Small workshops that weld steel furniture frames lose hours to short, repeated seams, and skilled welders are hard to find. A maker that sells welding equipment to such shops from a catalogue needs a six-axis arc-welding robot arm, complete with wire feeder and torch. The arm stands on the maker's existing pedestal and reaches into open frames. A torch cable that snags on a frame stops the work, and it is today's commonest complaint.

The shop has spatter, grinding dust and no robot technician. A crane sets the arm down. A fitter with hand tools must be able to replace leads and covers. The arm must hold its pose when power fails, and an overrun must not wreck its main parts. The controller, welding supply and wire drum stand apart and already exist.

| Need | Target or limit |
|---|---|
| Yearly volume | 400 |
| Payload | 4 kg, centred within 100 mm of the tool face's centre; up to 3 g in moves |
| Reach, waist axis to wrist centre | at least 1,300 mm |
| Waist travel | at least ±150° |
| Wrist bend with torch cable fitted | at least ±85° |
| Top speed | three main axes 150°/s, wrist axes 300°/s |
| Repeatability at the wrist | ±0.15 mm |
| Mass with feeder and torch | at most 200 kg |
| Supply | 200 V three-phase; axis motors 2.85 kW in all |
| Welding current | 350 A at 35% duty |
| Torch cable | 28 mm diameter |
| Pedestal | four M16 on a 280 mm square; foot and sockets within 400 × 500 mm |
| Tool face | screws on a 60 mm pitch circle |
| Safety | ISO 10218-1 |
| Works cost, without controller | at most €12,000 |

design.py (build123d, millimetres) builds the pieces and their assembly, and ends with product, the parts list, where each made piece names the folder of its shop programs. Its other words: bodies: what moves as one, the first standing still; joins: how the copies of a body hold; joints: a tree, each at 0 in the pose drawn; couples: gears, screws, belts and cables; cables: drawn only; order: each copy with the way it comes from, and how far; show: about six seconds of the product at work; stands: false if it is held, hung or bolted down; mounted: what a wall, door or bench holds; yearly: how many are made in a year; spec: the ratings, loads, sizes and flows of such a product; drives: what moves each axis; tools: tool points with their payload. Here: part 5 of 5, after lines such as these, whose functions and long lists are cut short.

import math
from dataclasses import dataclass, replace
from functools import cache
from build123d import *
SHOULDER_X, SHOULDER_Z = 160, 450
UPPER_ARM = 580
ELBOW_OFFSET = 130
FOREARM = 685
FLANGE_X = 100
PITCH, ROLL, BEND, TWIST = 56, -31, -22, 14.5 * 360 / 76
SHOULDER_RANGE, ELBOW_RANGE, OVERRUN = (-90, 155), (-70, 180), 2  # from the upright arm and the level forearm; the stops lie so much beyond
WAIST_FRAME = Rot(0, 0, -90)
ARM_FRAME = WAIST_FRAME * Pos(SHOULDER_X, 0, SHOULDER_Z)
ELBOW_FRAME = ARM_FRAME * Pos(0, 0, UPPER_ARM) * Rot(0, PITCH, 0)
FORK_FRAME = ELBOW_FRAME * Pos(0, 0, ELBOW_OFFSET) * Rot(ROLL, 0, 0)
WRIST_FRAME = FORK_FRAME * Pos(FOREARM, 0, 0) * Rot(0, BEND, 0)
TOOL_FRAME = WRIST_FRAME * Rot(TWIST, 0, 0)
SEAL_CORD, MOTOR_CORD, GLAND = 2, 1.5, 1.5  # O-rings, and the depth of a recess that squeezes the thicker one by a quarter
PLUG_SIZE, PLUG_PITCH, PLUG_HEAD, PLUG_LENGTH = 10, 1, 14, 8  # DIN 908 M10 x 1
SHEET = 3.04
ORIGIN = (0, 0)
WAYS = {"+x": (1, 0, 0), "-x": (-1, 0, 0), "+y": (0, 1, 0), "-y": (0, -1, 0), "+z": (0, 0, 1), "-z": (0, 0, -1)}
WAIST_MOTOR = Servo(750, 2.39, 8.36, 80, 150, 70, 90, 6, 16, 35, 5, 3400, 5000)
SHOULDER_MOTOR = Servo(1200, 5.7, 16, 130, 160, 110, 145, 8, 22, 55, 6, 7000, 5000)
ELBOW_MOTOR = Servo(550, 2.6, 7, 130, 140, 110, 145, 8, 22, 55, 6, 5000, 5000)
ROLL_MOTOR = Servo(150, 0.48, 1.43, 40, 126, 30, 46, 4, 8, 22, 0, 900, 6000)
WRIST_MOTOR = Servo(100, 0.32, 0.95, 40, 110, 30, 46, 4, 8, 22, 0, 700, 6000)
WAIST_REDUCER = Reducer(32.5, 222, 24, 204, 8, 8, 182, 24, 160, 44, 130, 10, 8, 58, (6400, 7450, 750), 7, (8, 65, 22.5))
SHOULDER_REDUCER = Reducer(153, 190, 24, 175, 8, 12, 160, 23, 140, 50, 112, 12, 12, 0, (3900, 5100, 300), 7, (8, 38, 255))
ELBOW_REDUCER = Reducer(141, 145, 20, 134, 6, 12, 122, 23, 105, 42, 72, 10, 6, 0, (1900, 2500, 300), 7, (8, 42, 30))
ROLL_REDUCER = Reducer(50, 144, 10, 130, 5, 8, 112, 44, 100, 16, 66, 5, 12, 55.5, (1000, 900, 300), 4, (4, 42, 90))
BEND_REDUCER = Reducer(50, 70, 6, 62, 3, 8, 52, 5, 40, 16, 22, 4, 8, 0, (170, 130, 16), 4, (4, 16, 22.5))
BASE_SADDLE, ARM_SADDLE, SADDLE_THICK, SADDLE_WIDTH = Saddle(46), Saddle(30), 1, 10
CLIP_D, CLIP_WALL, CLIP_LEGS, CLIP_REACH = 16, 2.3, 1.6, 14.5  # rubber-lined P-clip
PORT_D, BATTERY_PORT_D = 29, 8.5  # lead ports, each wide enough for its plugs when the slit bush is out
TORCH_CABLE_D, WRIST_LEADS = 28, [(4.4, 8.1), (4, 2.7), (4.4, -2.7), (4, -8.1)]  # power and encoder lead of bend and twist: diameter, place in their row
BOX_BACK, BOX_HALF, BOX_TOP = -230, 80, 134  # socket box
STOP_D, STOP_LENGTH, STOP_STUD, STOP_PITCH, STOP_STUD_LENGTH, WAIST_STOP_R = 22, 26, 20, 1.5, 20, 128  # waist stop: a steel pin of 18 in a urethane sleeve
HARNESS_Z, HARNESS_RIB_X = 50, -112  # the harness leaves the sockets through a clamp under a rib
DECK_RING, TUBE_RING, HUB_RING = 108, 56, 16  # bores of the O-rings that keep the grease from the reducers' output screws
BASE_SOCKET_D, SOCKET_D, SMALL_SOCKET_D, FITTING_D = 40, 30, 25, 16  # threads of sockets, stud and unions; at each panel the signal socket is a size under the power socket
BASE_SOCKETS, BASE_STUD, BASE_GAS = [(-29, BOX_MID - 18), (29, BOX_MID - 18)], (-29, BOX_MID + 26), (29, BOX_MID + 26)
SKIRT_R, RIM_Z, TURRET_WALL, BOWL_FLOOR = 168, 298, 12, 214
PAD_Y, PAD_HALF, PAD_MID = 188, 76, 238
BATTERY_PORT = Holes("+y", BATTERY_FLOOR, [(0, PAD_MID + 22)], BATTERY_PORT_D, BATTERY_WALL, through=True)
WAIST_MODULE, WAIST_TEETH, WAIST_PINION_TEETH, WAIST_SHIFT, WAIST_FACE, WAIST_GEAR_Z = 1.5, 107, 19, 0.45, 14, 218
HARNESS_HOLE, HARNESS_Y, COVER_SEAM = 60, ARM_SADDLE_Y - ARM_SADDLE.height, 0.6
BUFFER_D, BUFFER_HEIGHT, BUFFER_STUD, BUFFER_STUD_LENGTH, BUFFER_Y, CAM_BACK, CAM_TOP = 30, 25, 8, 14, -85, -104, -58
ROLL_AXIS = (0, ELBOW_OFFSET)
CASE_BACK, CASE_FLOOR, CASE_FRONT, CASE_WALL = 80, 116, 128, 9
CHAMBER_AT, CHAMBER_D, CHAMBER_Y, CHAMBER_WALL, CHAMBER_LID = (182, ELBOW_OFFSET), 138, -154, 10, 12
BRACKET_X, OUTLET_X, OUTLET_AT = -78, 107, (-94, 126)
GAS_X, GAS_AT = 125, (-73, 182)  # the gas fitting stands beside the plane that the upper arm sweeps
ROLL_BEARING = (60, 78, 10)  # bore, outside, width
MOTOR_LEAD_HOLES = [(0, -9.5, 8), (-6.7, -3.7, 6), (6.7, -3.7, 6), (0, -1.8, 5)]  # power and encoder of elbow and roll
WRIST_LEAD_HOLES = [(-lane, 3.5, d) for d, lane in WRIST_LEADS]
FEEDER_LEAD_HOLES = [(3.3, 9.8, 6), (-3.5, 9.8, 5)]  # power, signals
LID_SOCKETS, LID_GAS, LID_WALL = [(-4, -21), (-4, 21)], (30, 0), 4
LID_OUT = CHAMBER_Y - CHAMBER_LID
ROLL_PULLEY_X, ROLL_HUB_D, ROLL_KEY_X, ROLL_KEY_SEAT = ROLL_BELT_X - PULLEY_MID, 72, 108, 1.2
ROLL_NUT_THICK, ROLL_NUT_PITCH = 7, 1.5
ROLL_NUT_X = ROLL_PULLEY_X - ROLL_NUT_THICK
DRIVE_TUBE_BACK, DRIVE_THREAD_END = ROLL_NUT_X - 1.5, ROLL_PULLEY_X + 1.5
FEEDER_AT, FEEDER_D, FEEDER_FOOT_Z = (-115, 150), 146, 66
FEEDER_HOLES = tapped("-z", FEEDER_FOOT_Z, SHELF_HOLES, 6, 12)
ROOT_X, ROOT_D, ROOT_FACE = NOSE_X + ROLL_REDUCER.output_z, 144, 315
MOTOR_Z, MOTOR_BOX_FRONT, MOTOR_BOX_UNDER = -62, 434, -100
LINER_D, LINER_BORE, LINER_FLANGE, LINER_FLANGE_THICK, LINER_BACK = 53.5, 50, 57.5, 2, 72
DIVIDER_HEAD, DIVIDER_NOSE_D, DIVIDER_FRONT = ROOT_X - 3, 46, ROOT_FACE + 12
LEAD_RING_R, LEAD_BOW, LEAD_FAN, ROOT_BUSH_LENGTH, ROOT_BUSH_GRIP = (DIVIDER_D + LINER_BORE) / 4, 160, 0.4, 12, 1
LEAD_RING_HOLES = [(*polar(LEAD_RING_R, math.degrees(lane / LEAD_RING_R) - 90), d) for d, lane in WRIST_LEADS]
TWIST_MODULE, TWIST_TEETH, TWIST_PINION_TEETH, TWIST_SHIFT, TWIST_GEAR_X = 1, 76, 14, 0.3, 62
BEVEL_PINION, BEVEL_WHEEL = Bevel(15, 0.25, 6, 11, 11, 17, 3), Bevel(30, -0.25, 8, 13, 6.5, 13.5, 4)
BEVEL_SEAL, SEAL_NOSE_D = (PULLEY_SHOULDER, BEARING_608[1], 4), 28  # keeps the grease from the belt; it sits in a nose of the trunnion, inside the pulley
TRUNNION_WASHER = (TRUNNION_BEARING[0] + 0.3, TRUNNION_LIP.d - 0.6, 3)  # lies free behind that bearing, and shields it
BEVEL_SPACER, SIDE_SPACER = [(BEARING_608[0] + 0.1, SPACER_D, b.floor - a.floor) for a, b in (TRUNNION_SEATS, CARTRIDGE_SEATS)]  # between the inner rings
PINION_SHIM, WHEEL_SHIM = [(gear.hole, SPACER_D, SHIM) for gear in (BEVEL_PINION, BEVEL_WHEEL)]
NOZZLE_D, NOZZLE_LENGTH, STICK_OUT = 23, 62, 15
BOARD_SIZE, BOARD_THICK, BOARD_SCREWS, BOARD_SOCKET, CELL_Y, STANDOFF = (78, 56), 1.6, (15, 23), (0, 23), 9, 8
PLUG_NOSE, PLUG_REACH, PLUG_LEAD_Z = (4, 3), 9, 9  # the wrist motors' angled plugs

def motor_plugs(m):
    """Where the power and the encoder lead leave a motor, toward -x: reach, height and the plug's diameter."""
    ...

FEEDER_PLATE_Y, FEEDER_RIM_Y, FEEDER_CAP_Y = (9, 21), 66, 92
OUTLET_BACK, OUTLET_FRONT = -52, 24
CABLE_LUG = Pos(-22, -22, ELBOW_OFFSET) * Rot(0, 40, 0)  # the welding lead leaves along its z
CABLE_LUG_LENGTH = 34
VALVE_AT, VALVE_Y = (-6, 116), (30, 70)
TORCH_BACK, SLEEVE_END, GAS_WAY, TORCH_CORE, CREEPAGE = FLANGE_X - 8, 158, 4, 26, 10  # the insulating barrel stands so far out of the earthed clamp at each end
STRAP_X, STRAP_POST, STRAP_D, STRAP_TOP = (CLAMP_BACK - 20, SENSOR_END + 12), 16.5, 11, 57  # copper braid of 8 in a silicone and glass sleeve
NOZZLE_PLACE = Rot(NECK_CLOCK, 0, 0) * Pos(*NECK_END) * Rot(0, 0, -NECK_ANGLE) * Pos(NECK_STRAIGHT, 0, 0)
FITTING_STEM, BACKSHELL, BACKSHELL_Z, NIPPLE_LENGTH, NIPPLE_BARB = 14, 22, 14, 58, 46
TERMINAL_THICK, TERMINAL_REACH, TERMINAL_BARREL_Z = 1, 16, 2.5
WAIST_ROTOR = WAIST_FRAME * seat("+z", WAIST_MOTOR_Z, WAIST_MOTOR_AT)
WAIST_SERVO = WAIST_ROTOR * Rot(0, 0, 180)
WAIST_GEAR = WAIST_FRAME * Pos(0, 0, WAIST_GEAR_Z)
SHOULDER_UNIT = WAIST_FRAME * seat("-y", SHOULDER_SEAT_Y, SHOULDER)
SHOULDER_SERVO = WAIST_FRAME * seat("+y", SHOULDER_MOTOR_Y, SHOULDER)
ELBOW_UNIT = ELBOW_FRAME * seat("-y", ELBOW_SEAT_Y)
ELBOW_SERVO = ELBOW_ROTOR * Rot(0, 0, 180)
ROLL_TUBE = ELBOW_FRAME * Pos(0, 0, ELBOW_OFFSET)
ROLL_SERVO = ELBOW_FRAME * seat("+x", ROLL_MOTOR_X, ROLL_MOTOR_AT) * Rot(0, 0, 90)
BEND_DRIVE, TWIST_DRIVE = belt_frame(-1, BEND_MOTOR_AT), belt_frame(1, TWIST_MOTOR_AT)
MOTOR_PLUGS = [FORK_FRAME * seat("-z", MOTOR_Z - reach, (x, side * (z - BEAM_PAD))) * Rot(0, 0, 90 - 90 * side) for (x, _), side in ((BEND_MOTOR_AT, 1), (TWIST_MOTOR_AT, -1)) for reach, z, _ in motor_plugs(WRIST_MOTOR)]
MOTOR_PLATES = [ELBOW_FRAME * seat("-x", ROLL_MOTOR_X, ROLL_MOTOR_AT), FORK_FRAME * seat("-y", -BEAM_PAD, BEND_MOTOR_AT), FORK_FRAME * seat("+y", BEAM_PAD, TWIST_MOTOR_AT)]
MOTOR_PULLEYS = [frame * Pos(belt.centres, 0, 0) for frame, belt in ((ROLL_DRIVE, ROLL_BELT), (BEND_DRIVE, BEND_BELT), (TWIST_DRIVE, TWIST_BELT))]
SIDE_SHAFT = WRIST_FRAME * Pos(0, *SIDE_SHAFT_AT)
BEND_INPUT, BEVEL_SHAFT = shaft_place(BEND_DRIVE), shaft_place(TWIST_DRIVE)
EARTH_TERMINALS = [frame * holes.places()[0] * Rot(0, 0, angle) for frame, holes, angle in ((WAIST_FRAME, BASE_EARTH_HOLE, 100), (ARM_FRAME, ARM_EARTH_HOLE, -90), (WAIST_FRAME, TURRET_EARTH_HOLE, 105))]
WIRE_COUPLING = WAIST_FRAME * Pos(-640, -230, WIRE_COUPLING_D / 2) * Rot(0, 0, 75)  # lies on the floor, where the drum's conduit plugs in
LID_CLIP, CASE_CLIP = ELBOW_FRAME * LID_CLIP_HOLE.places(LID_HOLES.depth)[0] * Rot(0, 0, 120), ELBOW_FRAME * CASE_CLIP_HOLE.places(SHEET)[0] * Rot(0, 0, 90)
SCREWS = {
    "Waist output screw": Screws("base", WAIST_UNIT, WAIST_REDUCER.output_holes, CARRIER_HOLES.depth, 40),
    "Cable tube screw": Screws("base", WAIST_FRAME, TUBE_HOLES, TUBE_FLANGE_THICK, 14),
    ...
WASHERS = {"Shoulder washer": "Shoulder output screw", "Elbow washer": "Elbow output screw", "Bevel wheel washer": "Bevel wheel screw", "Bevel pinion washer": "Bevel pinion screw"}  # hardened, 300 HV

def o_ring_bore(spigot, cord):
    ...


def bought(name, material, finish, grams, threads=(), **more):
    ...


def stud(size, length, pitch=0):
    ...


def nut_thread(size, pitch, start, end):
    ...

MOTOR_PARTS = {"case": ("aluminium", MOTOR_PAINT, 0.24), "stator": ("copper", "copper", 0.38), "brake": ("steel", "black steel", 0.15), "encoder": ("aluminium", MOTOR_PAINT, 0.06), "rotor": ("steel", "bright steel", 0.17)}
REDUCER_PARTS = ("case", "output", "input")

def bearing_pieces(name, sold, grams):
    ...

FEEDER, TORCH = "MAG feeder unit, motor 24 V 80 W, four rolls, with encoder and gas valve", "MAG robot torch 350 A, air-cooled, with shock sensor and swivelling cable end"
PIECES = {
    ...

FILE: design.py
    **bearing_pieces("Front side bearing", "deep groove ball bearing 698 C3, 8 x 19 x 6", 7), **bearing_pieces("Rear side bearing", "deep groove ball bearing 698 C3, 8 x 19 x 6", 7),
    **{name: bought("{}, ground, {:g} x {:g} x {:g}".format(kind, *size), "steel", "ground steel", 0.0062 * (size[1] ** 2 - size[0] ** 2) * size[2]) for name, kind, size in (
        ("Bevel spacer", "bearing spacer", BEVEL_SPACER), ("Side spacer", "bearing spacer", SIDE_SPACER), ("Pinion shim", "bearing shim", PINION_SHIM), ("Wheel shim", "bearing shim", WHEEL_SHIM))},
    "Bevel pinion": bought("bevel gear, module 1, 15 teeth, case-hardened, lapped with its mate, D-bore 6", "alloy steel", "black steel", 5),
    "Bevel wheel": bought("bevel gear, module 1, 30 teeth, case-hardened, lapped with its mate, D-bore 8", "alloy steel", "black steel", 16),
    "Waist seal": bought("shaft seal 55 x 72 x 8", "rubber NBR", "black rubber", 22), "Flange seal": bought("shaft seal 80 x 90 x 5", "rubber FKM", "black rubber", 12),
    "Gear seal": bought("shaft seal 55 x 63 x 5", "rubber NBR", "black rubber", 7), "End cap": bought("end cap seal, ribbed, 32 x 3.5", "rubber NBR", "black rubber", 3),
    "Bevel seal": bought("shaft seal {} x {} x {}".format(*BEVEL_SEAL), "rubber NBR", "black rubber", 2),
    "Pulley key": bought("parallel key DIN6885 A 3 x 3 x 10, steel C45", "steel C45", "bright steel", 0.7), "End washer": bought("shaft end washer, countersunk for M4, 16 x 3", "steel", "blackened steel", 4),
    **{f"{name} reducer O-ring": {"bought": f"ORING {o_ring_bore(unit.spigot, SEAL_CORD)}x{SEAL_CORD}"} for name, unit in (("Waist", WAIST_REDUCER), ("Shoulder", SHOULDER_REDUCER), ("Elbow", ELBOW_REDUCER))},
    **{f"{name} motor O-ring": {"bought": f"ORING {o_ring_bore(m.spigot, MOTOR_CORD)}x{MOTOR_CORD}"} for name, m in (("Small", WAIST_MOTOR), ("Large", ELBOW_MOTOR))},
    **{f"{name} O-ring": {"bought": f"ORING {ring}x{SEAL_CORD}"} for name, ring in (("Deck", DECK_RING), ("Cable tube", TUBE_RING), ("Hub", HUB_RING))},
    "Trunnion washer": bought("thrust washer, PTFE, {:g} x {:g} x {:g}".format(*TRUNNION_WASHER), "PTFE", "white plastic", 5),
    "Earth terminal": bought("ring terminal M5, toothed, for 2.5 mm2", "copper", "tin", 1.5),
    "Stop": bought("stop pin M20 x 1.5, class 12.9, core 18, with urethane sleeve 22 x 24", "steel", "black rubber", 100, stud(STOP_STUD, STOP_STUD_LENGTH, STOP_PITCH)),
    "Buffer": bought("urethane buffer 30 x 25, 90 Shore A, on a plate with an M8 stud", "polyurethane rubber", "black rubber", 34, stud(BUFFER_STUD, BUFFER_STUD_LENGTH)),
    "Grease plug": bought("screw plug DIN 908 M10 x 1 with sealing ring", "steel", "zinc steel", 7, stud(PLUG_SIZE, PLUG_LENGTH, PLUG_PITCH)),
    "Lifting eye": bought("eye bolt DIN 580 M8", "steel", "zinc steel", 50, stud(8, 13)),
    "Harness socket": bought("circular connector M40, keyed, 250 V, 10 poles of 30 A and 27 of 7.5 A", "aluminium", "#55594f paint", 140, stud(BASE_SOCKET_D, FITTING_STEM, 1.5)),
    "Signal socket": bought("circular connector M30, keyed, 32 poles, 60 V 3 A", "aluminium", "#55594f paint", 70, stud(SOCKET_D, FITTING_STEM, 1.5)),
    "Angled socket": bought("circular connector M30, keyed, with angled plug and cable clamp, 250 V, 4 poles of 15 A and 22 of 7.5 A", "aluminium", "#55594f paint", 110, stud(SOCKET_D, FITTING_STEM, 1.5)),
    "Angled signal socket": bought("circular connector M25, keyed, with angled plug and cable clamp, 24 poles, 60 V 3 A", "aluminium", "#55594f paint", 80, stud(SMALL_SOCKET_D, FITTING_STEM, 1.5)),
    "Motor plug": bought("angled motor plug, latching, keyed for power or for encoder", "PA6", "black plastic", 2),
    "Angled union": bought("bulkhead elbow M16 for 8 mm hose", "brass", "brass", 40, stud(FITTING_D, FITTING_STEM, 1.5)),
    "Base socket nut": bought("panel nut M40 x 1.5", "brass", "nickel", 17, nut_thread(BASE_SOCKET_D, 1.5, 0, 4)),
    "Socket nut": bought("panel nut M30 x 1.5", "brass", "nickel", 12, nut_thread(SOCKET_D, 1.5, 0, 4)),
    "Small socket nut": bought("panel nut M25 x 1.5", "brass", "nickel", 10, nut_thread(SMALL_SOCKET_D, 1.5, 0, 4)),
    "Welding socket": bought("insulated welding cable socket M16, 350 A", "brass", "black plastic", 60, stud(FITTING_D, FITTING_STEM, 1.5)),
    "Gas union": bought("bulkhead union M16 for 8 mm hose", "brass", "brass", 35, stud(FITTING_D, FITTING_STEM, 1.5)),
    "Union nut": bought("panel nut M16 x 1.5", "brass", "nickel", 6, nut_thread(FITTING_D, 1.5, 0, 4)),
    "Gas nipple": bought("through-wall hose fitting M10 x 1 for 8 mm hose", "brass", "brass", 55, stud(PLUG_SIZE, PLUG_LENGTH, PLUG_PITCH)),
    "Wire coupling": bought("quick plug of the wire conduit", "brass", "brass", 100),
    "Grommet": bought("rubber grommet, slit, 60 x 54 x 3", "rubber", "black rubber", 9),
    "Battery bush": bought(f"rubber grommet bush, slit, {BATTERY_PORT_D} x {BATTERY_PORT_D - 4} x 7", "rubber", "black rubber", 0.5),
    **{name: bought(f"multi-hole sealing insert for a cable gland, slit, flame-retardant, {size}", "rubber CR", "black rubber", grams) for name, size, grams in (
        ("Lead bush", "seat 34, ten leads", 11), ("Roll gland bush", "seat 56, five cables", 28), ("Root bush", "seat 50, a tube and four leads", 17))},
    **{f"{name} {part}": bought(f"saddle cable clamp with slit rubber cushion, {s.bundle} mm", material, finish, share * s.bundle) for name, s in (("Harness", ARM_SADDLE), ("Base", BASE_SADDLE))
       for part, material, finish, share in (("clamp", "steel", "zinc steel", 0.3), ("cushion", "rubber", "black rubber", 0.16))},
    "Cable clip": bought("cable clamp, P-shaped, rubber-lined, 16 mm, for M4", "steel", "zinc steel", 7),
    "Harness sleeve": bought("cable sleeve with collar, nylon, 48 x 46 x 60", "PA6", "black plastic", 11),
    "Standoff": bought("hexagon standoff M3 x 8, male and female", "brass", "nickel", 2, stud(3, 6) + nut_thread(3, 0.5, STANDOFF, STANDOFF - 5)),
    "Tool pin": {"bought": "ISO2338 4x10"}, "Dowel": {"bought": "ISO2338 4x10"}, "Output pin": {"bought": "ISO2338 8x20"},
    "Feeder bush": bought("insulating shoulder bush for M6, phenolic", "bakelite", "brown plastic", 0.8),
    "Feeder motor": bought(FEEDER, "aluminium", "#bdbdb4 paint", 3000, FEEDER_HOLES.threads()), "Feeder rolls": bought(FEEDER, "steel", "#56595c paint", 600),
    "Feeder outlet": bought(FEEDER, "brass", "brass", 350), "Gas valve": bought(FEEDER, "brass", "#4a4442 paint", 200),
    "Torch cable end": bought(TORCH, "PA6", "black plastic", 150), "Torch body": bought(TORCH, "brass", "brass", 380), "Shock sensor": bought(TORCH, "aluminium", "#9a9296 paint", 220),
    "Torch barrel": bought(TORCH, "bakelite", "brown plastic", 30), "Torch neck": bought(TORCH, "brass", "#8a6a58 paint", 230), "Gas nozzle": bought(TORCH, "copper", "copper", 120),
}
for threaded, male, ends in (("Roll drive tube", True, (DRIVE_TUBE_BACK, DRIVE_THREAD_END)), ("Roll pulley nut", False, (ROLL_NUT_X, ROLL_PULLEY_X))):
    PIECES[threaded]["threads"] = [{"male": male, "d": ROLL_BEARING[0], "pitch": ROLL_NUT_PITCH, "from": [ends[0], 0, 0], "to": [ends[1], 0, 0]}]


def first(*names):
    return [f"{name}-1" for name in names]


def copies(name, *numbers):
    return [f"{name}-{k}" for k in numbers or range(1, len(SCREWS[WASHERS.get(name, name)].holes.points) + 1)]


def motor(name, number=1):
    """A motor's fixed parts."""
    return [f"{name} motor {part}-{number}" for part in MOTOR_PARTS if part != "rotor"]


ARM_COVERS = copies("Shoulder cover", 1, 2) + copies("Elbow cover", 1, 2)
FEEDER_COPIES = first("Feeder motor", "Feeder rolls", "Feeder outlet", "Gas valve")
TORCH_COPIES = first("Torch cable end", "Torch body", "Torch barrel", "Shock sensor", "Torch neck", "Gas nozzle")
BODIES = {
    "base": first("Base", "Cable tube", "Socket plate", "Waist reducer output", "Output pin", "Welding socket", "Gas union", "Harness sleeve", "Deck O-ring", "Cable tube O-ring", "Earth terminal")
    + first("Harness socket", "Signal socket", "Base socket nut", "Socket nut", "Base clamp", "Base cushion", "Wire coupling", "Stop finger") + copies("Union nut", 1, 3) + ["Grease plug-11"],
    "turret": first("Turret", "Waist reducer case", "Waist seal", "Battery cover", "Battery board", "Battery bush", "Shoulder reducer case", "Waist reducer O-ring", "Shoulder reducer O-ring", "Small motor O-ring", "Large motor O-ring")
    + first("Harness clamp", "Harness cushion", "Stop", "Waist scale") + motor("Waist") + motor("Shoulder") + copies("Standoff", 1, 2, 3, 4) + copies("Grease plug", 1, 2, 5) + copies("Lifting eye", 1, 2, 3) + ["Earth terminal-3"],
    "waist gear": first("Waist reducer input", "Waist gear"),
    "waist rotor": first("Waist motor rotor", "Waist pinion"),
    "shoulder rotor": first("Shoulder motor rotor", "Shoulder reducer input"),
    "upper arm": first("Upper arm", "Shoulder reducer output", "Elbow reducer output") + ARM_COVERS + ["Earth terminal-2"] + copies("Output pin", 2, 3) + copies("Buffer", 1, 2, 3, 4)
    + copies("Harness clamp", 2, 3) + copies("Harness cushion", 2, 3) + copies("Grommet", 1, 2) + copies("Grease plug", 3, 4) + copies("Hub O-ring", 1, 2),
    "elbow": first("Elbow housing", "Elbow reducer case", "Elbow reducer O-ring", "Chamber lid", "Gas nipple", "Gear case cover", "Roll motor cover", "Roll reducer case", "Roll bearing outer ring", "Motor plate", "Roll belt", "Feeder bracket", "Feeder insulator")
    + motor("Elbow") + motor("Roll") + FEEDER_COPIES + first("Angled socket", "Angled signal socket", "Small socket nut", "Angled union", "Lead bush") + ["Socket nut-2", "Union nut-2", "Large motor O-ring-2", "Grease plug-6"]
    + copies("Feeder bush", 1, 2, 3, 4) + copies("Cable clip", 1, 2) + first("Port gland plate", "Roll gland ring", "Roll gland bush", "Roll gland plate", "Roll scale"),
    "elbow rotor": first("Elbow motor rotor", "Elbow reducer input"),
    "roll tube": first("Roll reducer input", "Roll drive tube", "Roll bearing inner ring", "Roll pulley", "Roll pulley nut", "Pulley key"),
    "roll rotor": first("Roll motor rotor", "Roll motor pulley"),
    "fork": first("Fork", "Cable liner", "Left beam cover", "Right beam cover", "Motor hatch", "Roll reducer output", "Dowel", "Bend reducer case", "Trunnion bearing outer ring", "Bend belt", "Twist belt", "Divider tube", "Root bush")
    + motor("Wrist") + motor("Wrist", 2) + copies("Motor plate", 2, 3) + copies("Motor plug", 1, 2, 3, 4),
    "bend input": first("Bend reducer input", "Bend pulley", "End washer") + ["Pulley key-2"],
    "bend rotor": first("Wrist motor rotor", "Bend motor pulley"),
    "twist rotor": ["Wrist motor rotor-2", "Twist motor pulley-1"],
    "wrist": first("Wrist yoke", "Wrist head", "Trunnion", "Trunnion washer", "End cap", "Bend reducer output", "Trunnion bearing inner ring", "Side shaft cartridge", "Front side bearing outer ring", "Rear side bearing outer ring")
    + first("Twist bearing outer ring", "Flange seal", "Gear seal", "Bevel seal") + copies("Bevel bearing outer ring", 1, 2) + copies("Grease plug", 7, 8, 9, 10) + ["Dowel-2"],
    "bevel shaft": first("Bevel shaft", "Bevel pinion", "Pinion shim", "Bevel spacer", "Twist pulley") + copies("Bevel bearing inner ring", 1, 2) + ["Pulley key-3", "End washer-2"],
    "side shaft": first("Side shaft", "Bevel wheel", "Wheel shim", "Side spacer", "Front side bearing inner ring", "Rear side bearing inner ring"),
    "flange": first("Twist gear", "Tool flange", "Twist bearing inner ring", "Tool pin", "Torch hub", "Torch stay", "Torch clamp") + TORCH_COPIES + copies("Dowel", 3, 4, 5, 6, 7),
}
for fastener in [*SCREWS, *WASHERS]:
    BODIES[SCREWS[WASHERS.get(fastener, fastener)].body] += copies(fastener)

PRESSED = [("Waist seal", "Turret"), ("Roll bearing outer ring", "Elbow housing"), ("Roll bearing inner ring", "Roll drive tube"), ("Trunnion bearing outer ring", "Fork"), ("End cap", "Wrist yoke"),
           ("Flange seal", "Wrist head"), ("Tool pin", "Torch hub"), ("Gear seal", "Wrist yoke"), ("Lead bush", "Elbow housing"), ("Battery bush", "Turret"),
           ("Bevel seal", "Trunnion"), ("Divider tube", "Fork"), ("Root bush", "Cable liner"), ("Roll gland bush", "Roll gland ring"),
           *[(f"{end} side bearing {ring} ring", seat_piece) for end in ("Front", "Rear") for ring, seat_piece in (("outer", "Side shaft cartridge"), ("inner", "Side shaft"))]]
PINNED = {"Output pin": first("Waist reducer output", "Shoulder reducer output", "Elbow reducer output"), "Motor plug": copies("Wrist motor encoder", 1, 1, 2, 2),
          "Dowel": first("Roll reducer output", "Bend reducer output", "Torch hub", "Torch hub", "Torch clamp", "Torch clamp", "Torch clamp")}
# Pulleys and gears slide on, and are held by key or flat and a screw or nut.
JOINS = [[*first(*pair), "press"] for pair in PRESSED] + [[f"Bevel bearing {ring} ring-{k}", piece, "press"] for k in (1, 2) for ring, piece in (("outer", "Trunnion-1"), ("inner", "Bevel shaft-1"))]
JOINS += [[f"{name}-{k}", host, "press"] for name, hosts in PINNED.items() for k, host in enumerate(hosts, 1)]
JOINS += [["Torch clamp-1", "Torch barrel-1", "clamp"], ["Harness sleeve-1", "Cable tube-1", "rests"]]
JOINS += [[f"{name} motor pulley-1", rotor, "clamp"] for name, rotor in (("Roll", "Roll motor rotor-1"), ("Bend", "Wrist motor rotor-1"), ("Twist", "Wrist motor rotor-2"))]
JOINS += [["Waist scale-1", "Turret-1", "glue"], ["Roll scale-1", "Elbow housing-1", "glue"]]


def at(frame, *point):
    return [round(v, 3) for v in (frame * Pos(*point)).position]


def toward(frame, way):
    return [round(v, 6) for v in (frame * Pos(*WAYS.get(way, way))).position - frame.position]


def hinge(name, on, moves, frame, way, limits=None):
    return {"name": name, "type": "hinge", "on": on, "moves": moves, "at": at(frame, 0, 0, 0), "axis": toward(frame, way), **({"range": limits} if limits else {})}


# Each range is one axis's own; the controller also keeps the links from each other and from the floor. The stops of axes 1 to 3 lie 1 to 2 degrees beyond it.
# The bend's range is the bare arm's: with the torch cable in, the controller holds it to 95 degrees each way.
JOINTS = [
    hinge("waist", "base", "turret", WAIST_FRAME, "+z", [-170, 170]),
    hinge("shoulder", "turret", "upper arm", ARM_FRAME, "+y", list(SHOULDER_RANGE)),
    hinge("elbow", "upper arm", "elbow", ELBOW_FRAME, "-y", [PITCH + limit for limit in ELBOW_RANGE]),
    hinge("roll", "elbow", "fork", FORK_FRAME, "+x", [-180 - ROLL, 180 - ROLL]),
    hinge("bend", "fork", "wrist", WRIST_FRAME, "+y", [-130 - BEND, 130 - BEND]),
    hinge("twist", "wrist", "flange", WRIST_FRAME, "+x", [round(limit - TWIST, 1) for limit in (-360, 360)]),
    *[hinge(name, on, name, frame, way) for name, on, frame, way in (
        ("waist gear", "turret", WAIST_GEAR, "+z"), ("waist rotor", "turret", WAIST_ROTOR, "+z"), ("shoulder rotor", "turret", SHOULDER_SERVO, "+z"), ("elbow rotor", "elbow", ELBOW_SERVO, "+z"),
        ("roll tube", "elbow", ROLL_TUBE, "+x"), ("roll rotor", "elbow", ROLL_SERVO, "+z"), ("bend input", "fork", BEND_DRIVE, "+z"), ("bend rotor", "fork", MOTOR_PULLEYS[1], "+z"),
        ("side shaft", "wrist", SIDE_SHAFT, "+x"), ("bevel shaft", "wrist", WRIST_FRAME, "+y"), ("twist rotor", "fork", MOTOR_PULLEYS[2], "+z"))],
]


def geared(follows, drive, ratio, *between, **more):
    return {"follows": follows, "drive": drive, "ratio": ratio, "between": first(*between), **more}


def belted(name, follows, drive):
    return {"follows": follows, "drive": drive, "between": first(f"{name} motor pulley", f"{name} pulley"), "belt": f"{name} belt-1"}


# The twist belt runs past the bend axis, so the twist motor also turns when the wrist bends; its couple gives the twist's share alone
COUPLES = [
    *[geared(follows, name.lower(), ratio, f"{name} reducer input", f"{name} reducer output", unit=True) for name, follows, ratio in (
        ("Waist", "waist gear", -WAIST_REDUCER.ratio), ("Shoulder", "shoulder rotor", SHOULDER_REDUCER.ratio), ("Elbow", "elbow rotor", ELBOW_REDUCER.ratio),
        ("Roll", "roll tube", -ROLL_REDUCER.ratio), ("Bend", "bend input", BEND_REDUCER.ratio))],
    geared("waist rotor", "waist gear", -WAIST_TEETH / WAIST_PINION_TEETH, "Waist pinion", "Waist gear"),
    geared("side shaft", "twist", -TWIST_TEETH / TWIST_PINION_TEETH, "Side shaft", "Twist gear"),
    geared("bevel shaft", "side shaft", -BEVEL_WHEEL.teeth / BEVEL_PINION.teeth, "Bevel pinion", "Bevel wheel"),
    belted("Roll", "roll rotor", "roll tube"), belted("Bend", "bend rotor", "bend input"), belted("Twist", "twist rotor", "bevel shaft"),
]


def drive(joint, name, rated, peak, speed, number=1, **more):
    return {"joint": joint, "by": [f"{name} motor stator-{number}", f"{name} motor rotor-{number}"], "rated": rated, "peak": peak, "speed": speed, "brake": True, **more}


# Motor torque x ratio x 0.8 (0.7 through a strain wave), or what the reducer bears where that is less; the twist's peak is what its gears bear.
# The speeds are top speeds, with the motors at 4,500 to 5,500 rpm; the rated torques hold up to the motors' rated speeds.
DRIVES = [drive("waist", "Waist", 350, 1220, 150), drive("shoulder", "Shoulder", 600, 1500, 190), drive("elbow", "Elbow", 167, 412, 190),
          drive("roll", "Roll", 26, 80, 370), drive("bend", "Wrist", 16, 34, 375), drive("twist", "Wrist", 11, 20, 600, 2, **{"with": "bend"})]


def put(what, frame=None, way="+z", travel=40):
    what = [what] if isinstance(what, str) else what
    return {"put": what, **({"from": toward(frame, way), "travel": travel} if frame else {})}


def fasten(*names):
    return [put(copies(name), SCREWS[name].places()[0], "+z", SCREWS[name].length + 2) for name in names]


def group(name, *steps):
    return {"group": name, "steps": list(steps)}


def reducer(name):
    return [f"{name} reducer {part}-1" for part in REDUCER_PARTS]


def servo(name, number=1):
    return motor(name, number) + [f"{name} motor rotor-{number}"]


def rings(name, number=1):
    return [f"{name} {ring} ring-{number}" for ring in ("outer", "inner")]


def saddle(name, number=1):
    return [f"{name} {part}-{number}" for part in ("clamp", "cushion")]


def laid_in(copy, how="opened"):
    return {"put": [copy], "in_place": how}


def belt_motor(name, kind, number, plate):
    """A small motor with its slotted plate and its pulley."""
    frame = MOTOR_PLATES[plate]
    return group(f"{name} servo", put(servo(kind, number)), put(f"Motor plate-{plate + 1}", frame, "+z", 30), *fasten(f"{name} motor screw"), put(f"{name} motor pulley-1", frame, "+z", 25), *fasten(f"{name} motor pulley screw"))


def panel(frame, way, *pairs):
    """Fittings go through their panel from outside, and take their nuts inside."""
    return [step for fitting, nut in pairs for step in (put(fitting, frame, way, 25), put(nut, frame, way.translate(str.maketrans("+-", "-+")), 20))]


# O-rings are stretched over their spigots ("opened"), and each belt is hooked round the motor's pulley, slid onto the driven one from its open side, and tensioned before the plate is screwed down ("wound")
# The wrist motors' leads go into the root bush and through the liner with the fork. The rest of the harness follows, before its clamps, glands, lid, hatch and covers; the steps leave it out
ORDER = [
    group("waist reducer", put(reducer("Waist")), laid_in("Waist reducer O-ring-1"), put("Output pin-1", WAIST_FRAME, "-z", 15), put("Waist gear-1", WAIST_FRAME), *fasten("Waist gear screw")),
    group("turret", put("Turret-1"), put("Waist seal-1", WAIST_FRAME, "-z", 70), put("@waist reducer", WAIST_FRAME, "-z", 70), *fasten("Waist case screw"), put("Stop-1", WAIST_FRAME, "-z"),
          put(copies("Grease plug", 1, 2), WAIST_FRAME, "+z", 20), put("Earth terminal-3", WAIST_FRAME, "+z", 20), *fasten("Turret earth screw"), put("Battery bush-1", WAIST_FRAME, "+y"), put("Waist scale-1", WAIST_FRAME, "+x", 10)),
    group("waist servo", put(servo("Waist")), laid_in("Small motor O-ring-1"), put("Waist pinion-1", WAIST_FRAME, "-z"), *fasten("Waist pinion screw")),
    group("sockets", put("Socket plate-1"), *panel(WAIST_FRAME, "-x", ("Harness socket-1", "Base socket nut-1"), ("Signal socket-1", "Socket nut-1"), ("Gas union-1", "Union nut-1"), ("Welding socket-1", "Union nut-3"))),
    group("battery", put("Battery cover-1"), put(copies("Standoff", 1, 2, 3, 4), WAIST_FRAME, "-y", 15), put("Battery board-1", WAIST_FRAME, "-y", 15), *fasten("Board screw")),
    group("shoulder reducer", put(first("Shoulder reducer case", "Shoulder reducer output")), laid_in("Shoulder reducer O-ring-1"), put("Output pin-2", WAIST_FRAME, "-y", 15)),
    group("shoulder servo", put(servo("Shoulder")), laid_in("Large motor O-ring-1"), put("Shoulder reducer input-1", SHOULDER_UNIT, "+z", 50), *fasten("Shoulder gear screw")),
    group("elbow reducer", put(first("Elbow reducer case", "Elbow reducer output")), laid_in("Elbow reducer O-ring-1"), put("Output pin-3", ELBOW_FRAME, "-y", 15)),
    group("elbow servo", put(servo("Elbow")), laid_in("Large motor O-ring-2"), put("Elbow reducer input-1", ELBOW_UNIT, "+z", 50), *fasten("Elbow gear screw")),
    group("roll reducer", put(reducer("Roll")), put("Dowel-1", ELBOW_FRAME, "+x", 10), put("Roll drive tube-1", ELBOW_FRAME, "-x"), *fasten("Drive tube screw")),
    belt_motor("Roll", "Roll", 1, 0), belt_motor("Bend", "Wrist", 1, 1), belt_motor("Twist", "Wrist", 2, 2),
    group("lid", put("Chamber lid-1"), *panel(ELBOW_FRAME, "-y", ("Angled socket-1", "Socket nut-2"), ("Angled signal socket-1", "Small socket nut-1"), ("Angled union-1", "Union nut-2"))),
    group("elbow", put("Elbow housing-1"), put(rings("Roll bearing"), ELBOW_FRAME, "-x", 55), put("@roll reducer", ELBOW_FRAME, "+x", 200), *fasten("Roll case screw"),
          {"put": ["Pulley key-1"], "path": [toward(ELBOW_FRAME, (0, 4, 0)), toward(ELBOW_FRAME, (-45, 0, 0))]}, put("Roll pulley-1", ELBOW_FRAME, "-x"), put("Roll pulley nut-1", ELBOW_FRAME, "-x"),
          put("Roll scale-1", ELBOW_FRAME, "+z", 10), put("Roll motor cover-1", ELBOW_FRAME, "+x"), *fasten("Motor cover screw"),
          put("@Roll servo", ELBOW_FRAME, "-x", 180), laid_in("Roll belt-1", "wound"), *fasten("Roll plate screw"), put("Gear case cover-1", ELBOW_FRAME, "-x", 20), *fasten("Gear case screw"),
          put("Gas nipple-1", ELBOW_FRAME, "-x", 60),
          put("@elbow reducer", ELBOW_FRAME, "-y", 80), *fasten("Elbow case screw"), put("Grease plug-6", ELBOW_FRAME, "-z", 20), put("@elbow servo", ELBOW_FRAME, "+y", 110), *fasten("Elbow motor screw")),
    group("side shaft", put("Side shaft cartridge-1"), put(rings("Rear side bearing"), WRIST_FRAME, "-x", 10), put("Side spacer-1", WRIST_FRAME, "+x", 45), put(rings("Front side bearing"), WRIST_FRAME, "+x", 10),
          put("Side shaft-1", WRIST_FRAME, "+x", 60), put("Wheel shim-1", WRIST_FRAME, "-x", 10)),
    group("head", put(rings("Twist bearing")), put("Twist gear-1", WRIST_FRAME, "-x"), put("Wrist head-1", WRIST_FRAME, "+x"), put("Flange seal-1", WRIST_FRAME, "+x"), put("Tool flange-1", WRIST_FRAME, "+x"), *fasten("Tool flange screw")),
    group("trunnion", put("Trunnion-1"), put(rings("Bevel bearing", 2), WRIST_FRAME, "+y", 12), put("Bevel spacer-1", WRIST_FRAME, "-y", 20), put(rings("Bevel bearing"), WRIST_FRAME, "-y", 20), put("Bevel shaft-1", WRIST_FRAME, "+y"),
          *[put(copy, WRIST_FRAME, "-y", 15) for copy in first("Pinion shim", "Bevel pinion", "Bevel pinion washer")], *fasten("Bevel pinion screw"),
          put("Bevel seal-1", WRIST_FRAME, "+y", 20), put("Pulley key-3", BEVEL_SHAFT, "+x", 10)),
    group("bend reducer", put(reducer("Bend")), put("Dowel-2", FORK_FRAME, "+y", 10), put("Pulley key-2", BEND_INPUT, "+x", 10)),
    group("yoke", put("Wrist yoke-1"), put("Grease plug-8", WRIST_FRAME, "-z", 20), put(copies("Grease plug", 9, 10), WRIST_FRAME, "-x", 15)),
    group("fork", put("Fork-1"), put("Divider tube-1", FORK_FRAME, "-x", 45), put("Root bush-1", FORK_FRAME, "-x", 225), *fasten("Beam screw"), put("@yoke", WRIST_FRAME, "+x", 110),
          put("@bend reducer", FORK_FRAME, "-y"), *fasten("Bend case screw", "Bend output screw"), put("Trunnion washer-1", FORK_FRAME, "+y", 30), put(rings("Trunnion bearing"), FORK_FRAME, "+y", 30),
          put("End cap-1", WRIST_FRAME, "+y", 60), put("Gear seal-1", WRIST_FRAME, "+x", 25), put("Bevel wheel-1", WRIST_FRAME, "+y", 60), put("@side shaft", WRIST_FRAME, "+x", 80),
          {"put": ["Bevel wheel washer-1"], "path": [toward(WRIST_FRAME, (-4, 0, 0)), toward(WRIST_FRAME, (0, 50, 0))]}, *fasten("Bevel wheel screw"), put(copies("Cartridge screw"), WRIST_FRAME, "-z", 50),
          put("@head", WRIST_FRAME, "+x"), *fasten("Wrist head screw"), put("@trunnion", WRIST_FRAME, "+y"), *fasten("Trunnion screw"), put("Grease plug-7", WRIST_FRAME, "-x", 15),
          *[step for name, side, way, washer in (("Bend", "Right", "-y", "End washer-1"), ("Twist", "Left", "+y", "End washer-2")) for step in (
              put(f"{name} pulley-1", FORK_FRAME, way, 25), put(washer, FORK_FRAME, way, 10), *fasten(f"{name} pulley screw"), put(f"@{name} servo", FORK_FRAME, way, 140),
              laid_in(f"{name} belt-1", "wound"), *fasten(f"{name} plate screw"), put(f"{side} beam cover-1", FORK_FRAME, way, 25), *fasten(f"{side} cover screw"))]),
    group("feeder", put("Feeder bracket-1"), put("Feeder insulator-1", ELBOW_FRAME), put(FEEDER_COPIES, ELBOW_FRAME), put(copies("Feeder bush", 1, 2, 3, 4), ELBOW_FRAME, "-z", 15), *fasten("Feeder screw")),
    group("upper arm", put("Upper arm-1"), put(copies("Hub O-ring", 1, 2), ARM_FRAME, "+y"), put(copies("Buffer", 1, 2, 3, 4), ARM_FRAME, "+y", 45)),
    put("Base-1"), put("Cable tube O-ring-1", WAIST_FRAME, "-z", 130), put("Cable tube-1", WAIST_FRAME, "-z", 270), *fasten("Cable tube screw"), put("Earth terminal-1", WAIST_FRAME, "-z", 130), *fasten("Base earth screw"),
    put("Deck O-ring-1", WAIST_FRAME, "+z", 130), put("@turret", WAIST_FRAME, "+z", 130), *fasten("Waist output screw"),
    put("Grease plug-11", WAIST_FRAME, "-y"), put("Stop finger-1", WAIST_FRAME, "-x", 100), *fasten("Stop finger screw"),
    put("@waist servo", WAIST_FRAME, "+z", 90), *fasten("Waist motor screw"), put(copies("Lifting eye", 1, 2, 3), WAIST_FRAME, "+z", 20), put("Grease plug-5", WAIST_FRAME, "+y", 20),
    put("@shoulder reducer", WAIST_FRAME, "-y", 70), *fasten("Shoulder case screw"), put("@upper arm", WAIST_FRAME, "-y", 50), put(copies("Shoulder washer"), ARM_FRAME, "-y", 60), *fasten("Shoulder output screw"),
    put("@shoulder servo", WAIST_FRAME, "+y", 180), *fasten("Shoulder motor screw"),
    put("@elbow", ARM_FRAME, "+y", 50), put(copies("Elbow washer"), ARM_FRAME, "-y", 60), *fasten("Elbow output screw"), put(copies("Grease plug", 3, 4), ARM_FRAME, "-y", 20),
    put("Cable liner-1", FORK_FRAME, "+x", 240), put("@fork", FORK_FRAME, "+x", 240), {"put": copies("Fork screw"), "path": [toward(FORK_FRAME, (35, 0, 0)), toward(FORK_FRAME, (0, 0, 110))]},
    put("Harness sleeve-1", WAIST_FRAME, "+z", 70), put(saddle("Base"), WAIST_FRAME, "-z", 80), put(saddle("Harness"), WAIST_FRAME), *[put(saddle("Harness", k), ARM_FRAME, "-y", 50) for k in (2, 3)],
    *fasten("Base clamp screw", "Rim clamp screw", "Arm clamp screw"), put(copies("Motor plug", 1, 2, 3, 4), FORK_FRAME, "-z", 25), put("Motor hatch-1", FORK_FRAME, "-z", 20), *fasten("Hatch screw"),
    put("Lead bush-1", ELBOW_FRAME, "-x", 15), put("Port gland plate-1", ELBOW_FRAME, "-x", 15), *fasten("Port gland screw"),
    *[put(copy, ELBOW_FRAME, "-x", 15) for copy in first("Roll gland ring", "Roll gland bush", "Roll gland plate")], *fasten("Roll gland screw"),
    put("@lid", ELBOW_FRAME, "-y"), put("Cable clip-1", ELBOW_FRAME, "-y", 20), put("Cable clip-2", ELBOW_FRAME, "-x", 10), *fasten("Chamber lid screw", "Lid clip screw", "Case clip screw"),
    put("Earth terminal-2", ARM_FRAME, "-y", 60), *fasten("Arm earth screw"), put(ARM_COVERS, ARM_FRAME, "-y", 20), *fasten("Arm cover screw"), laid_in("Grommet-1"), laid_in("Grommet-2"),
    put("@sockets", WAIST_FRAME, "-x"), *fasten("Socket plate screw"), put("@battery", WAIST_FRAME, "+y"), *fasten("Battery cover bolt"),
    put("@feeder", ELBOW_FRAME, "-x"), *fasten("Bracket screw"), put("Wire coupling-1", WAIST_FRAME),
    group("torch hub", put("Torch hub-1"), put("Tool pin-1", TOOL_FRAME, "-x", 15), put(copies("Dowel", 3, 4), TOOL_FRAME, "-z", 10)), put("@torch hub", TOOL_FRAME, "+x", 20), *fasten("Torch hub screw"),
    group("torch holder", put("Torch clamp-1"), put(copies("Dowel", 5, 6), TOOL_FRAME, "-z", 10), put("Dowel-7", TOOL_FRAME, "+x", 10), put("Torch stay-1", TOOL_FRAME, "-z", 20), put(copies("Torch stay screw", 3, 4), TOOL_FRAME, "-z", 25)),
    put("@torch holder", TOOL_FRAME, "-z", 20), put(copies("Torch stay screw", 1, 2), TOOL_FRAME, "-z", 25), put(TORCH_COPIES, TOOL_FRAME, "+x", 150), *fasten("Torch clamp screw"),
]

# ---------------------------------------------------------------- cables
# The controller's cabinet, with the main switch, the breaker and a fuse for each rail, gives these at the base's sockets:
#   motor power  three phases and earth from one 200 V servo amplifier an axis; peak 20 A waist, 28 A shoulder, 14 A elbow, 4 A roll, 3 A bend, 3 A twist
#   brakes       24 V, 3 A in all, one switched pair a motor, in that motor's power lead
#   encoders     5 V, 0.6 A in all, and one serial pair a motor, in that motor's encoder lead
#   back-up      3.6 V, 0.2 mA from the battery board, bridged to the six encoder leads in the signal socket
#   feeder       24 V, 5 A from the feeder amplifier and 24 V, 0.3 A for the gas valve, on 7.5 A poles of the power sockets and 1 mm2 cores of the feeder's power lead;
#                its encoder in the feeder's signal lead
#   welding      350 A at 35% duty, 220 A all day, through the 70 mm2 welding lead, the feeder's outlet and the torch cable; it returns by the work's own lead
#   earth        to each motor's case, and so to elbow housing and fork; base, turret and upper arm have leads of their own
# Poles in use
#   base, power   30 A: 9 phases of axes 1 to 3 and earth, 10 of 10; 7.5 A: 9 phases of axes 4 to 6, brakes 12, feeder motor 2, valve 2, 25 of 27
#   lid, power    15 A: 3 phases of axis 3 and earth, 4 of 4; 7.5 A: 9 phases of axes 4 to 6, brakes 8, feeder motor 2, valve 2, 21 of 22
#   base, signal  3 A: encoders 24, feeder encoder 4, shock sensor 2, 30 of 32
#   lid, signal   3 A: encoders 16, back-up 2, feeder encoder 4, shock sensor 2, 24 of 24
# The shock sensor's contact runs back inside the torch cable and the feeder's signal lead to the stop circuit. That circuit, with the
# stop buttons and the gate switch, is in the cabinet: it cuts motor power, drops the brakes and ends arc and wire.
FRAMES = {"base": WAIST_FRAME, "turret": WAIST_FRAME, "upper arm": ARM_FRAME, "elbow": ELBOW_FRAME, "fork": FORK_FRAME, "wrist": WRIST_FRAME, "flange": TOOL_FRAME}


def via(body, *points):
    return [(body, (FRAMES[body] * Pos(*p)).position) for p in points]


def beside(corners_of_way, start):
    """The corners of a cable that runs from start beside the others of its bundle."""
    points, out = [p for _, p in corners_of_way], [start]
    ways = [(b - a).normalized() for a, b in zip(points, points[1:])]
    for (body, corner), before, after in zip(corners_of_way[1:], ways, [*ways[1:], ways[-1]]):
        mitre = before + after
        out.append((body, out[-1][1] + before * ((corner - out[-1][1]).dot(mitre) / before.dot(mitre))))
    return out


def cable(d, path, finish="black rubber", radius=0):
    """A cable along a path of corners, each rounded to 4.5 diameters or to its bundle's radius, as far as its legs allow."""
    points = [p for _, p in path]
    legs = [b - a for a, b in zip(points, points[1:])]
    ways = [leg.normalized() for leg in legs]
    turns = [0, *(math.tan(math.radians(a.get_angle(b)) / 2) for a, b in zip(ways, ways[1:])), 0]
    through = [(path[0][0], points[0], ways[0])]
    for k in range(1, len(path) - 1):
        reach = turns[k] * min(radius or 4.5 * d, legs[k - 1].length / (turns[k - 1] + turns[k]), legs[k].length / (turns[k] + turns[k + 1]))
        before, after = ways[k - 1], ways[k]
        arc = Edge.make_tangent_arc(points[k] - before * reach, before, points[k] + after * reach)
        through += [(path[k][0], arc @ t, arc % t) for t in ((0, 0.5, 1) if turns[k] > 0.45 else (0, 1))]
    through.append((path[-1][0], points[-1], ways[-1]))
    kept = [b for a, b in zip([None, *through], through) if not a or (b[1] - a[1]).length > 1]
    return {"d": d, "finish": finish, "through": [[body, [round(v, 2) for v in p], [round(v, 4) for v in way]] for body, p, way in kept]}


def plug(body, place, m, which, approach):
    """The last leg of a lead into a motor's power plug (0) or encoder plug (1)."""
    reach, z, _ = motor_plugs(m)[which]
    return [(body, (place * Pos(-x, 0, z)).position) for x in (reach + approach, reach)]

def from_socket(socket, shift, slot):
    """From a socket of the base through the clamp to its slot under the cable tube."""
    y, z, height = socket[0] + shift[0], socket[1] + shift[1], HARNESS_Z - slot[0]
    return via("base", (BOX_BACK - SHEET + FITTING_STEM, y, z), (BOX_BACK + 34, y, z), (HARNESS_RIB_X - 28, slot[1], height), (*slot, height))


def trunk(socket, shift, slot, corners_kept=None):
    *start, corner = from_socket(socket, shift, slot)
    return start + beside(TRUNK_WAY, corner)[:corners_kept]


def from_lid(socket, du, dv):
    """Where a lead starts inside the cable chamber."""
    return CHAMBER_AT[0] + socket[0] + du, LID_OUT + FITTING_STEM, CHAMBER_AT[1] + socket[1] + dv


def into_lid(socket, approach):
    x, z = CHAMBER_AT[0] + socket[0] - BACKSHELL, CHAMBER_AT[1] + socket[1]
    return via("elbow", (x - approach, LID_OUT - BACKSHELL_Z, z), (x, LID_OUT - BACKSHELL_Z, z))


def into_terminal(body, place, approach):
    return [(body, (place * Pos(x, 0, TERMINAL_BARREL_Z)).position) for x in (TERMINAL_REACH + approach, TERMINAL_REACH)]


def through_clip(place, *steps):
    return [("elbow", (place * Pos(CLIP_REACH, y, CLIP_D / 2 + CLIP_WALL + 0.2)).position) for y in steps]


def to_port(socket, dy, dz):
    """From the lid to a hole of the chamber's gland; the bends are staggered, so that power and signal leads pass each other."""
    start = from_lid(socket, dy, dz)
    return via("elbow", start, (start[0] + dy - socket[1] / 4, OUTLET_AT[0] + dy, OUTLET_AT[1] + dz))


def motor_lead(socket, number, *end):
    """Out of the chamber's gland, and in a bundle behind the gear case to the motors' side."""
    (dy, dz, d), (by, bz) = MOTOR_LEAD_HOLES[number], MOTOR_BUNDLE[number]
    start, corner = to_port(socket, dy, dz)
    bundled = beside(MOTOR_WAY, to_port(socket, by, bz + MOTOR_WAY_DROP)[1])
    return cable(d, [start, *beside(MOTOR_WAY, corner)[:2], *bundled[2:None if number else -1], *end])


def feeder_lead(socket, number):
    dy, dz, d = FEEDER_LEAD_HOLES[number]
    start, corner = to_port(socket, dy, dz)
    return cable(d, [start, *beside(FEEDER_WAY, corner)])


def slack_bow(lane, y, z, steps=16):
    """A lead's bow round the divider tube, from the roll gland to the root bush; the leads fan out, so that they stay side by side where they slant."""
    start, end, fan = LINER_BACK + 2, DIVIDER_HEAD - ROOT_BUSH_LENGTH - 3, LEAD_FAN * math.degrees(lane / LEAD_RING_R)
    turns = [(k / steps, LEAD_BOW * math.sin(math.pi * k / steps) ** 2 + fan * math.sin(math.pi * k / steps) + ROLL * math.sin(math.pi / 2 * k / steps) ** 2) for k in range(steps + 1)]
    return [("elbow" if share < 0.5 else "fork", (ROLL_TUBE * Rot(turn, 0, 0) * Pos(start + share * (end - start), y, z)).position) for share, turn in turns]


def wrist_lead(socket, number):
    """From the chamber's gland to the roll gland, round the divider tube, through the fork's root, and down behind the wrist motors to a plug over the hatch."""
    (d, lane), (dy, dz, _), (y, z, _) = WRIST_LEADS[number], WRIST_LEAD_HOLES[number], LEAD_RING_HOLES[number]
    low = MOTOR_Z - WRIST_MOTOR.flange / 2 - PLUG_LEAD_Z
    out = via("elbow", (OUTLET_X - 12 - 0.1 * lane, OUTLET_AT[0] + dy, OUTLET_AT[1] + dz), (36 - lane, -48 - 0.3 * lane, 130), (36 - lane, y - 22, ELBOW_OFFSET + z), (36 - lane, y, ELBOW_OFFSET + z))
    down = via("fork", (ROOT_X + 3, y, z), (325, lane, -51), (326, lane, low), *[(398 - lane, lane - 9, low)] * (number < 2))
    end = [("fork", (MOTOR_PLUGS[number] * Pos(x, 0, PLUG_LEAD_Z)).position) for x in ((45 - lane) if number < 2 else (31 - lane), PLUG_REACH)]
    return cable(d, to_port(socket, dy, dz) + out + slack_bow(lane, y, z) + down + end, radius=WRIST_LEAD_RADIUS)


EARTH = "#a8c02c rubber"
POWER, SIGNAL = BASE_SOCKETS
LID_POWER, LID_SIGNAL = LID_SOCKETS
TRUNK_WAY = via("base", (0, -8, HARNESS_Z)) + via("turret", (0, -8, RIM_Z + ARM_SADDLE.height), (0, -236, RIM_Z + ARM_SADDLE.height), (SHOULDER_X, -200, RIM_Z + ARM_SADDLE.height)) + via(
    "upper arm", (0, -200, -34), (0, HARNESS_Y - 8, 9), (0, HARNESS_Y - 8, 66), (0, HARNESS_Y, 98), (0, HARNESS_Y, UPPER_ARM - 14), (0, -221, UPPER_ARM + 39)) + via("elbow", (50, -202, 70))
TRUNK_RADIUS, WRIST_LEAD_RADIUS, MOTOR_WAY_DROP, MOTOR_BUNDLE = 52, 15, -5.5, [(0, -3.7), (-4.3, 2), (4.3, 2), (0, 5.4)]
MOTOR_WAY = via("elbow", *[(x, OUTLET_AT[0], OUTLET_AT[1] + MOTOR_WAY_DROP) for x in (CHAMBER_AT[0], OUTLET_X - 15)], (64, -60, 118), (57, -18, 81)) + through_clip(CASE_CLIP, 50, -32) + via("elbow", (130, 152, 62))
FEEDER_WAY = via("elbow", *[(x, OUTLET_AT[0], OUTLET_AT[1] + FEEDER_LEAD_HOLES[0][1]) for x in (CHAMBER_AT[0], OUTLET_X - 15)], (48, -54, 148), (44, 0, 166), (40, 70, 175), (-25, 135, 160), (-88, 135, 141), (-88, FEEDER_CAP_Y + 10, 141))
CABLES = [
    # waist and shoulder: power with brake, then encoder
    cable(9, from_socket(POWER, (8, 6), (-11, 14)) + via("turret", (-11, 14, 290)) + plug("turret", WAIST_SERVO, WAIST_MOTOR, 0, 36)),
    cable(6, from_socket(SIGNAL, (-4, 6), (8, 15)) + via("turret", (8, 15, 300)) + plug("turret", WAIST_SERVO, WAIST_MOTOR, 1, 60)),
    cable(9, from_socket(POWER, (9, -4), (-1, 17.5)) + via("turret", (-1, 17.5, 320)) + plug("turret", SHOULDER_SERVO, SHOULDER_MOTOR, 0, 60)),
    cable(6, from_socket(SIGNAL, (4, 6), (14.5, 11)) + via("turret", (14.5, 11, 300), (10, 90, 400)) + plug("turret", SHOULDER_SERVO, SHOULDER_MOTOR, 1, 70)),
    # battery lead, with a loop that is drawn through the bush when the cover comes away
    cable(4, from_socket(SIGNAL, (8, -2), (19, 3)) + via("turret", (19, 3, 284), (30, 42, 284), (118, 52, 270), (84, 108, 262), (0, 100, BATTERY_PORT.points[0][1]), (0, PAD_Y - STANDOFF - BOARD_THICK - 6, BATTERY_PORT.points[0][1]))),
    # earth leads of base, turret and upper arm
    cable(3.5, from_socket(POWER, (-10, 6), ORIGIN)[:2] + via("base", (-128, -50, 100)) + into_terminal("base", EARTH_TERMINALS[0], 26), EARTH),
    cable(3.5, from_socket(POWER, (-1, 12), (-19, 3)) + via("turret", (-19, 3, 280), (-8, 60, 276), (-22, 130, 256)) + into_terminal("turret", EARTH_TERMINALS[2], 26), EARTH),
    cable(3.5, trunk(POWER, (0, -12), (3, -19.5), 5) + via("upper arm", (12, -146, -14)) + into_terminal("upper arm", EARTH_TERMINALS[1], 22), EARTH, TRUNK_RADIUS),
    # up the arm, and across the elbow on its axis: power trunk, signal trunk, welding lead and gas hose
    cable(13, trunk(POWER, (-4, -2), (8.2, -10.2)) + into_lid(LID_POWER, 60), radius=TRUNK_RADIUS),
    cable(11, trunk(SIGNAL, (-2, -4), (2.9, 0.8)) + into_lid(LID_SIGNAL, 45), radius=TRUNK_RADIUS),
    cable(16, trunk(BASE_STUD, ORIGIN, (-6.2, -11.2))[:-1] + via("elbow", (20, -206, 76)) + through_clip(LID_CLIP, 80, -86) + via("elbow", (128, -104, 280), (52, -22, 218)) + [("elbow", (ELBOW_FRAME * CABLE_LUG * Pos(0, 0, CABLE_LUG_LENGTH)).position)], "#4b4340 rubber", TRUNK_RADIUS),
    cable(8, trunk(BASE_GAS, ORIGIN, (-6.5, 0.8)) + into_lid(LID_GAS, 85), radius=TRUNK_RADIUS),
    # from the chamber: elbow and roll, power with brake, then encoder
    motor_lead(LID_POWER, 0, *via("elbow", (140, 152, 56), (140, 124, 0)), *plug("elbow", ELBOW_SERVO, ELBOW_MOTOR, 0, 25)),
    motor_lead(LID_SIGNAL, 1, *plug("elbow", ELBOW_SERVO, ELBOW_MOTOR, 1, 84)),
    motor_lead(LID_POWER, 2, *plug("elbow", ROLL_SERVO, ROLL_MOTOR, 0, 30)),
    motor_lead(LID_SIGNAL, 3, *plug("elbow", ROLL_SERVO, ROLL_MOTOR, 1, 38)),
    # bend and twist: power with brake, then encoder
    wrist_lead(LID_POWER, 0), wrist_lead(LID_SIGNAL, 1), wrist_lead(LID_POWER, 2), wrist_lead(LID_SIGNAL, 3),
    # feeder: motor and valve, then encoder and shock sensor; the gas hose through the chamber and on to the valve
    feeder_lead(LID_POWER, 0), feeder_lead(LID_SIGNAL, 1),
    cable(8, via("elbow", from_lid(LID_GAS, 0, 0), (CHAMBER_AT[0] + LID_GAS[0], -112, 132), (206, *GAS_AT), (GAS_X + NIPPLE_BARB, *GAS_AT))),
    cable(8, via("elbow", (GAS_X - NIPPLE_LENGTH, *GAS_AT), (-14, *GAS_AT), (-8, 0, 186), (62, 185, 172), (VALVE_AT[0], 175, VALVE_AT[1]), (VALVE_AT[0], VALVE_Y[1] + 22, VALVE_AT[1])), "#5a5250 rubber"),
    # wire conduit: it hangs behind the arm, and its slack lies on the floor
    cable(10, via("elbow", (FEEDER_AT[0] - 84, *ROLL_AXIS), (FEEDER_AT[0] - 170, *ROLL_AXIS)) + via("upper arm", (-300, -20, 800), (-410, -114, 446)) + via("turret", (-250, -203, 573), (-250, -243, 420), (-265, -255, 10))
          + [("base", (WIRE_COUPLING * Pos(x, 0, 0)).position) for x in (-150, 0)], "#55606c rubber"),
    # torch cable, whose end swivels in the torch as the flange turns, and the sleeved strap that takes the current past the shock sensor
    cable(TORCH_CABLE_D, via("elbow", (OUTLET_FRONT, *ROLL_AXIS), (CASE_FLOOR, *ROLL_AXIS)) + via("fork", (DIVIDER_FRONT, 1, 1), (450, 16, 10), (590, -14, -6), (FOREARM - 8, 0, -4)) + via("wrist", (TORCH_BACK, 0, 0)), "#3b3336 rubber"),
    cable(STRAP_D, via("flange", (STRAP_X[0], 0, STRAP_POST), (STRAP_X[0], 0, STRAP_TOP), (STRAP_X[1], 0, STRAP_TOP), (STRAP_X[1], 0, STRAP_POST)), "#a08a80 rubber"),
]

product = {
    "name": "Six-axis arc-welding robot",
    "yearly": 400,
    "pieces": PIECES,
    "bodies": BODIES,
    "joins": JOINS,
    "joints": JOINTS,
    "couples": COUPLES,
    "drives": DRIVES,
    "tools": [{"on": "Tool flange-1", "at": at(TOOL_FRAME, FLANGE_X, 0, 0), "payload_kg": 4}],
    "cables": CABLES,
    "order": ORDER,
    "stands": False,
    "mounted": ["Base-1"],  # by four M16 bolts and two 12 mm dowels, which belong to the site
    "show": [
        {"move": {"shoulder": -15, "elbow": 45, "bend": 60, "roll": -ROLL}, "seconds": 1.2},
        {"move": {"waist": 45, "shoulder": 22, "elbow": 48, "bend": 95, "twist": -60}, "seconds": 1.3},
        {"move": {"waist": -30, "roll": 60, "twist": 300 - TWIST}, "seconds": 2.2, "steady": True},
        {"move": {"waist": 0, "shoulder": 0, "elbow": 0, "roll": 0, "bend": 0, "twist": 0}, "seconds": 1.4},
    ],
    "spec": {
        "grams": 176000,  # 170 kg for the arm, and an estimate of 6 kg for feeder and torch
        "volts": 200, "watts": 2850, "mates": [["Tool flange-1", "PCD 60"]],
        "loads": [{"on": "Tool flange-1", "newtons": 120, "way": [0, 0, -1]}],  # the payload at 3 g
        # The gas comes from the base's union through the hoses, the valve and the torch cable; the flow names only its last stretch, the torch
        "flows": [{"of": "argon", "bar": 0.5, "in": at(TOOL_FRAME, TORCH_BACK + 2, 0, 0), "out": at(TOOL_FRAME * NOZZLE_PLACE, NOZZLE_LENGTH - 5, 5.6, 0), "bore": 2.5}],
    },
}
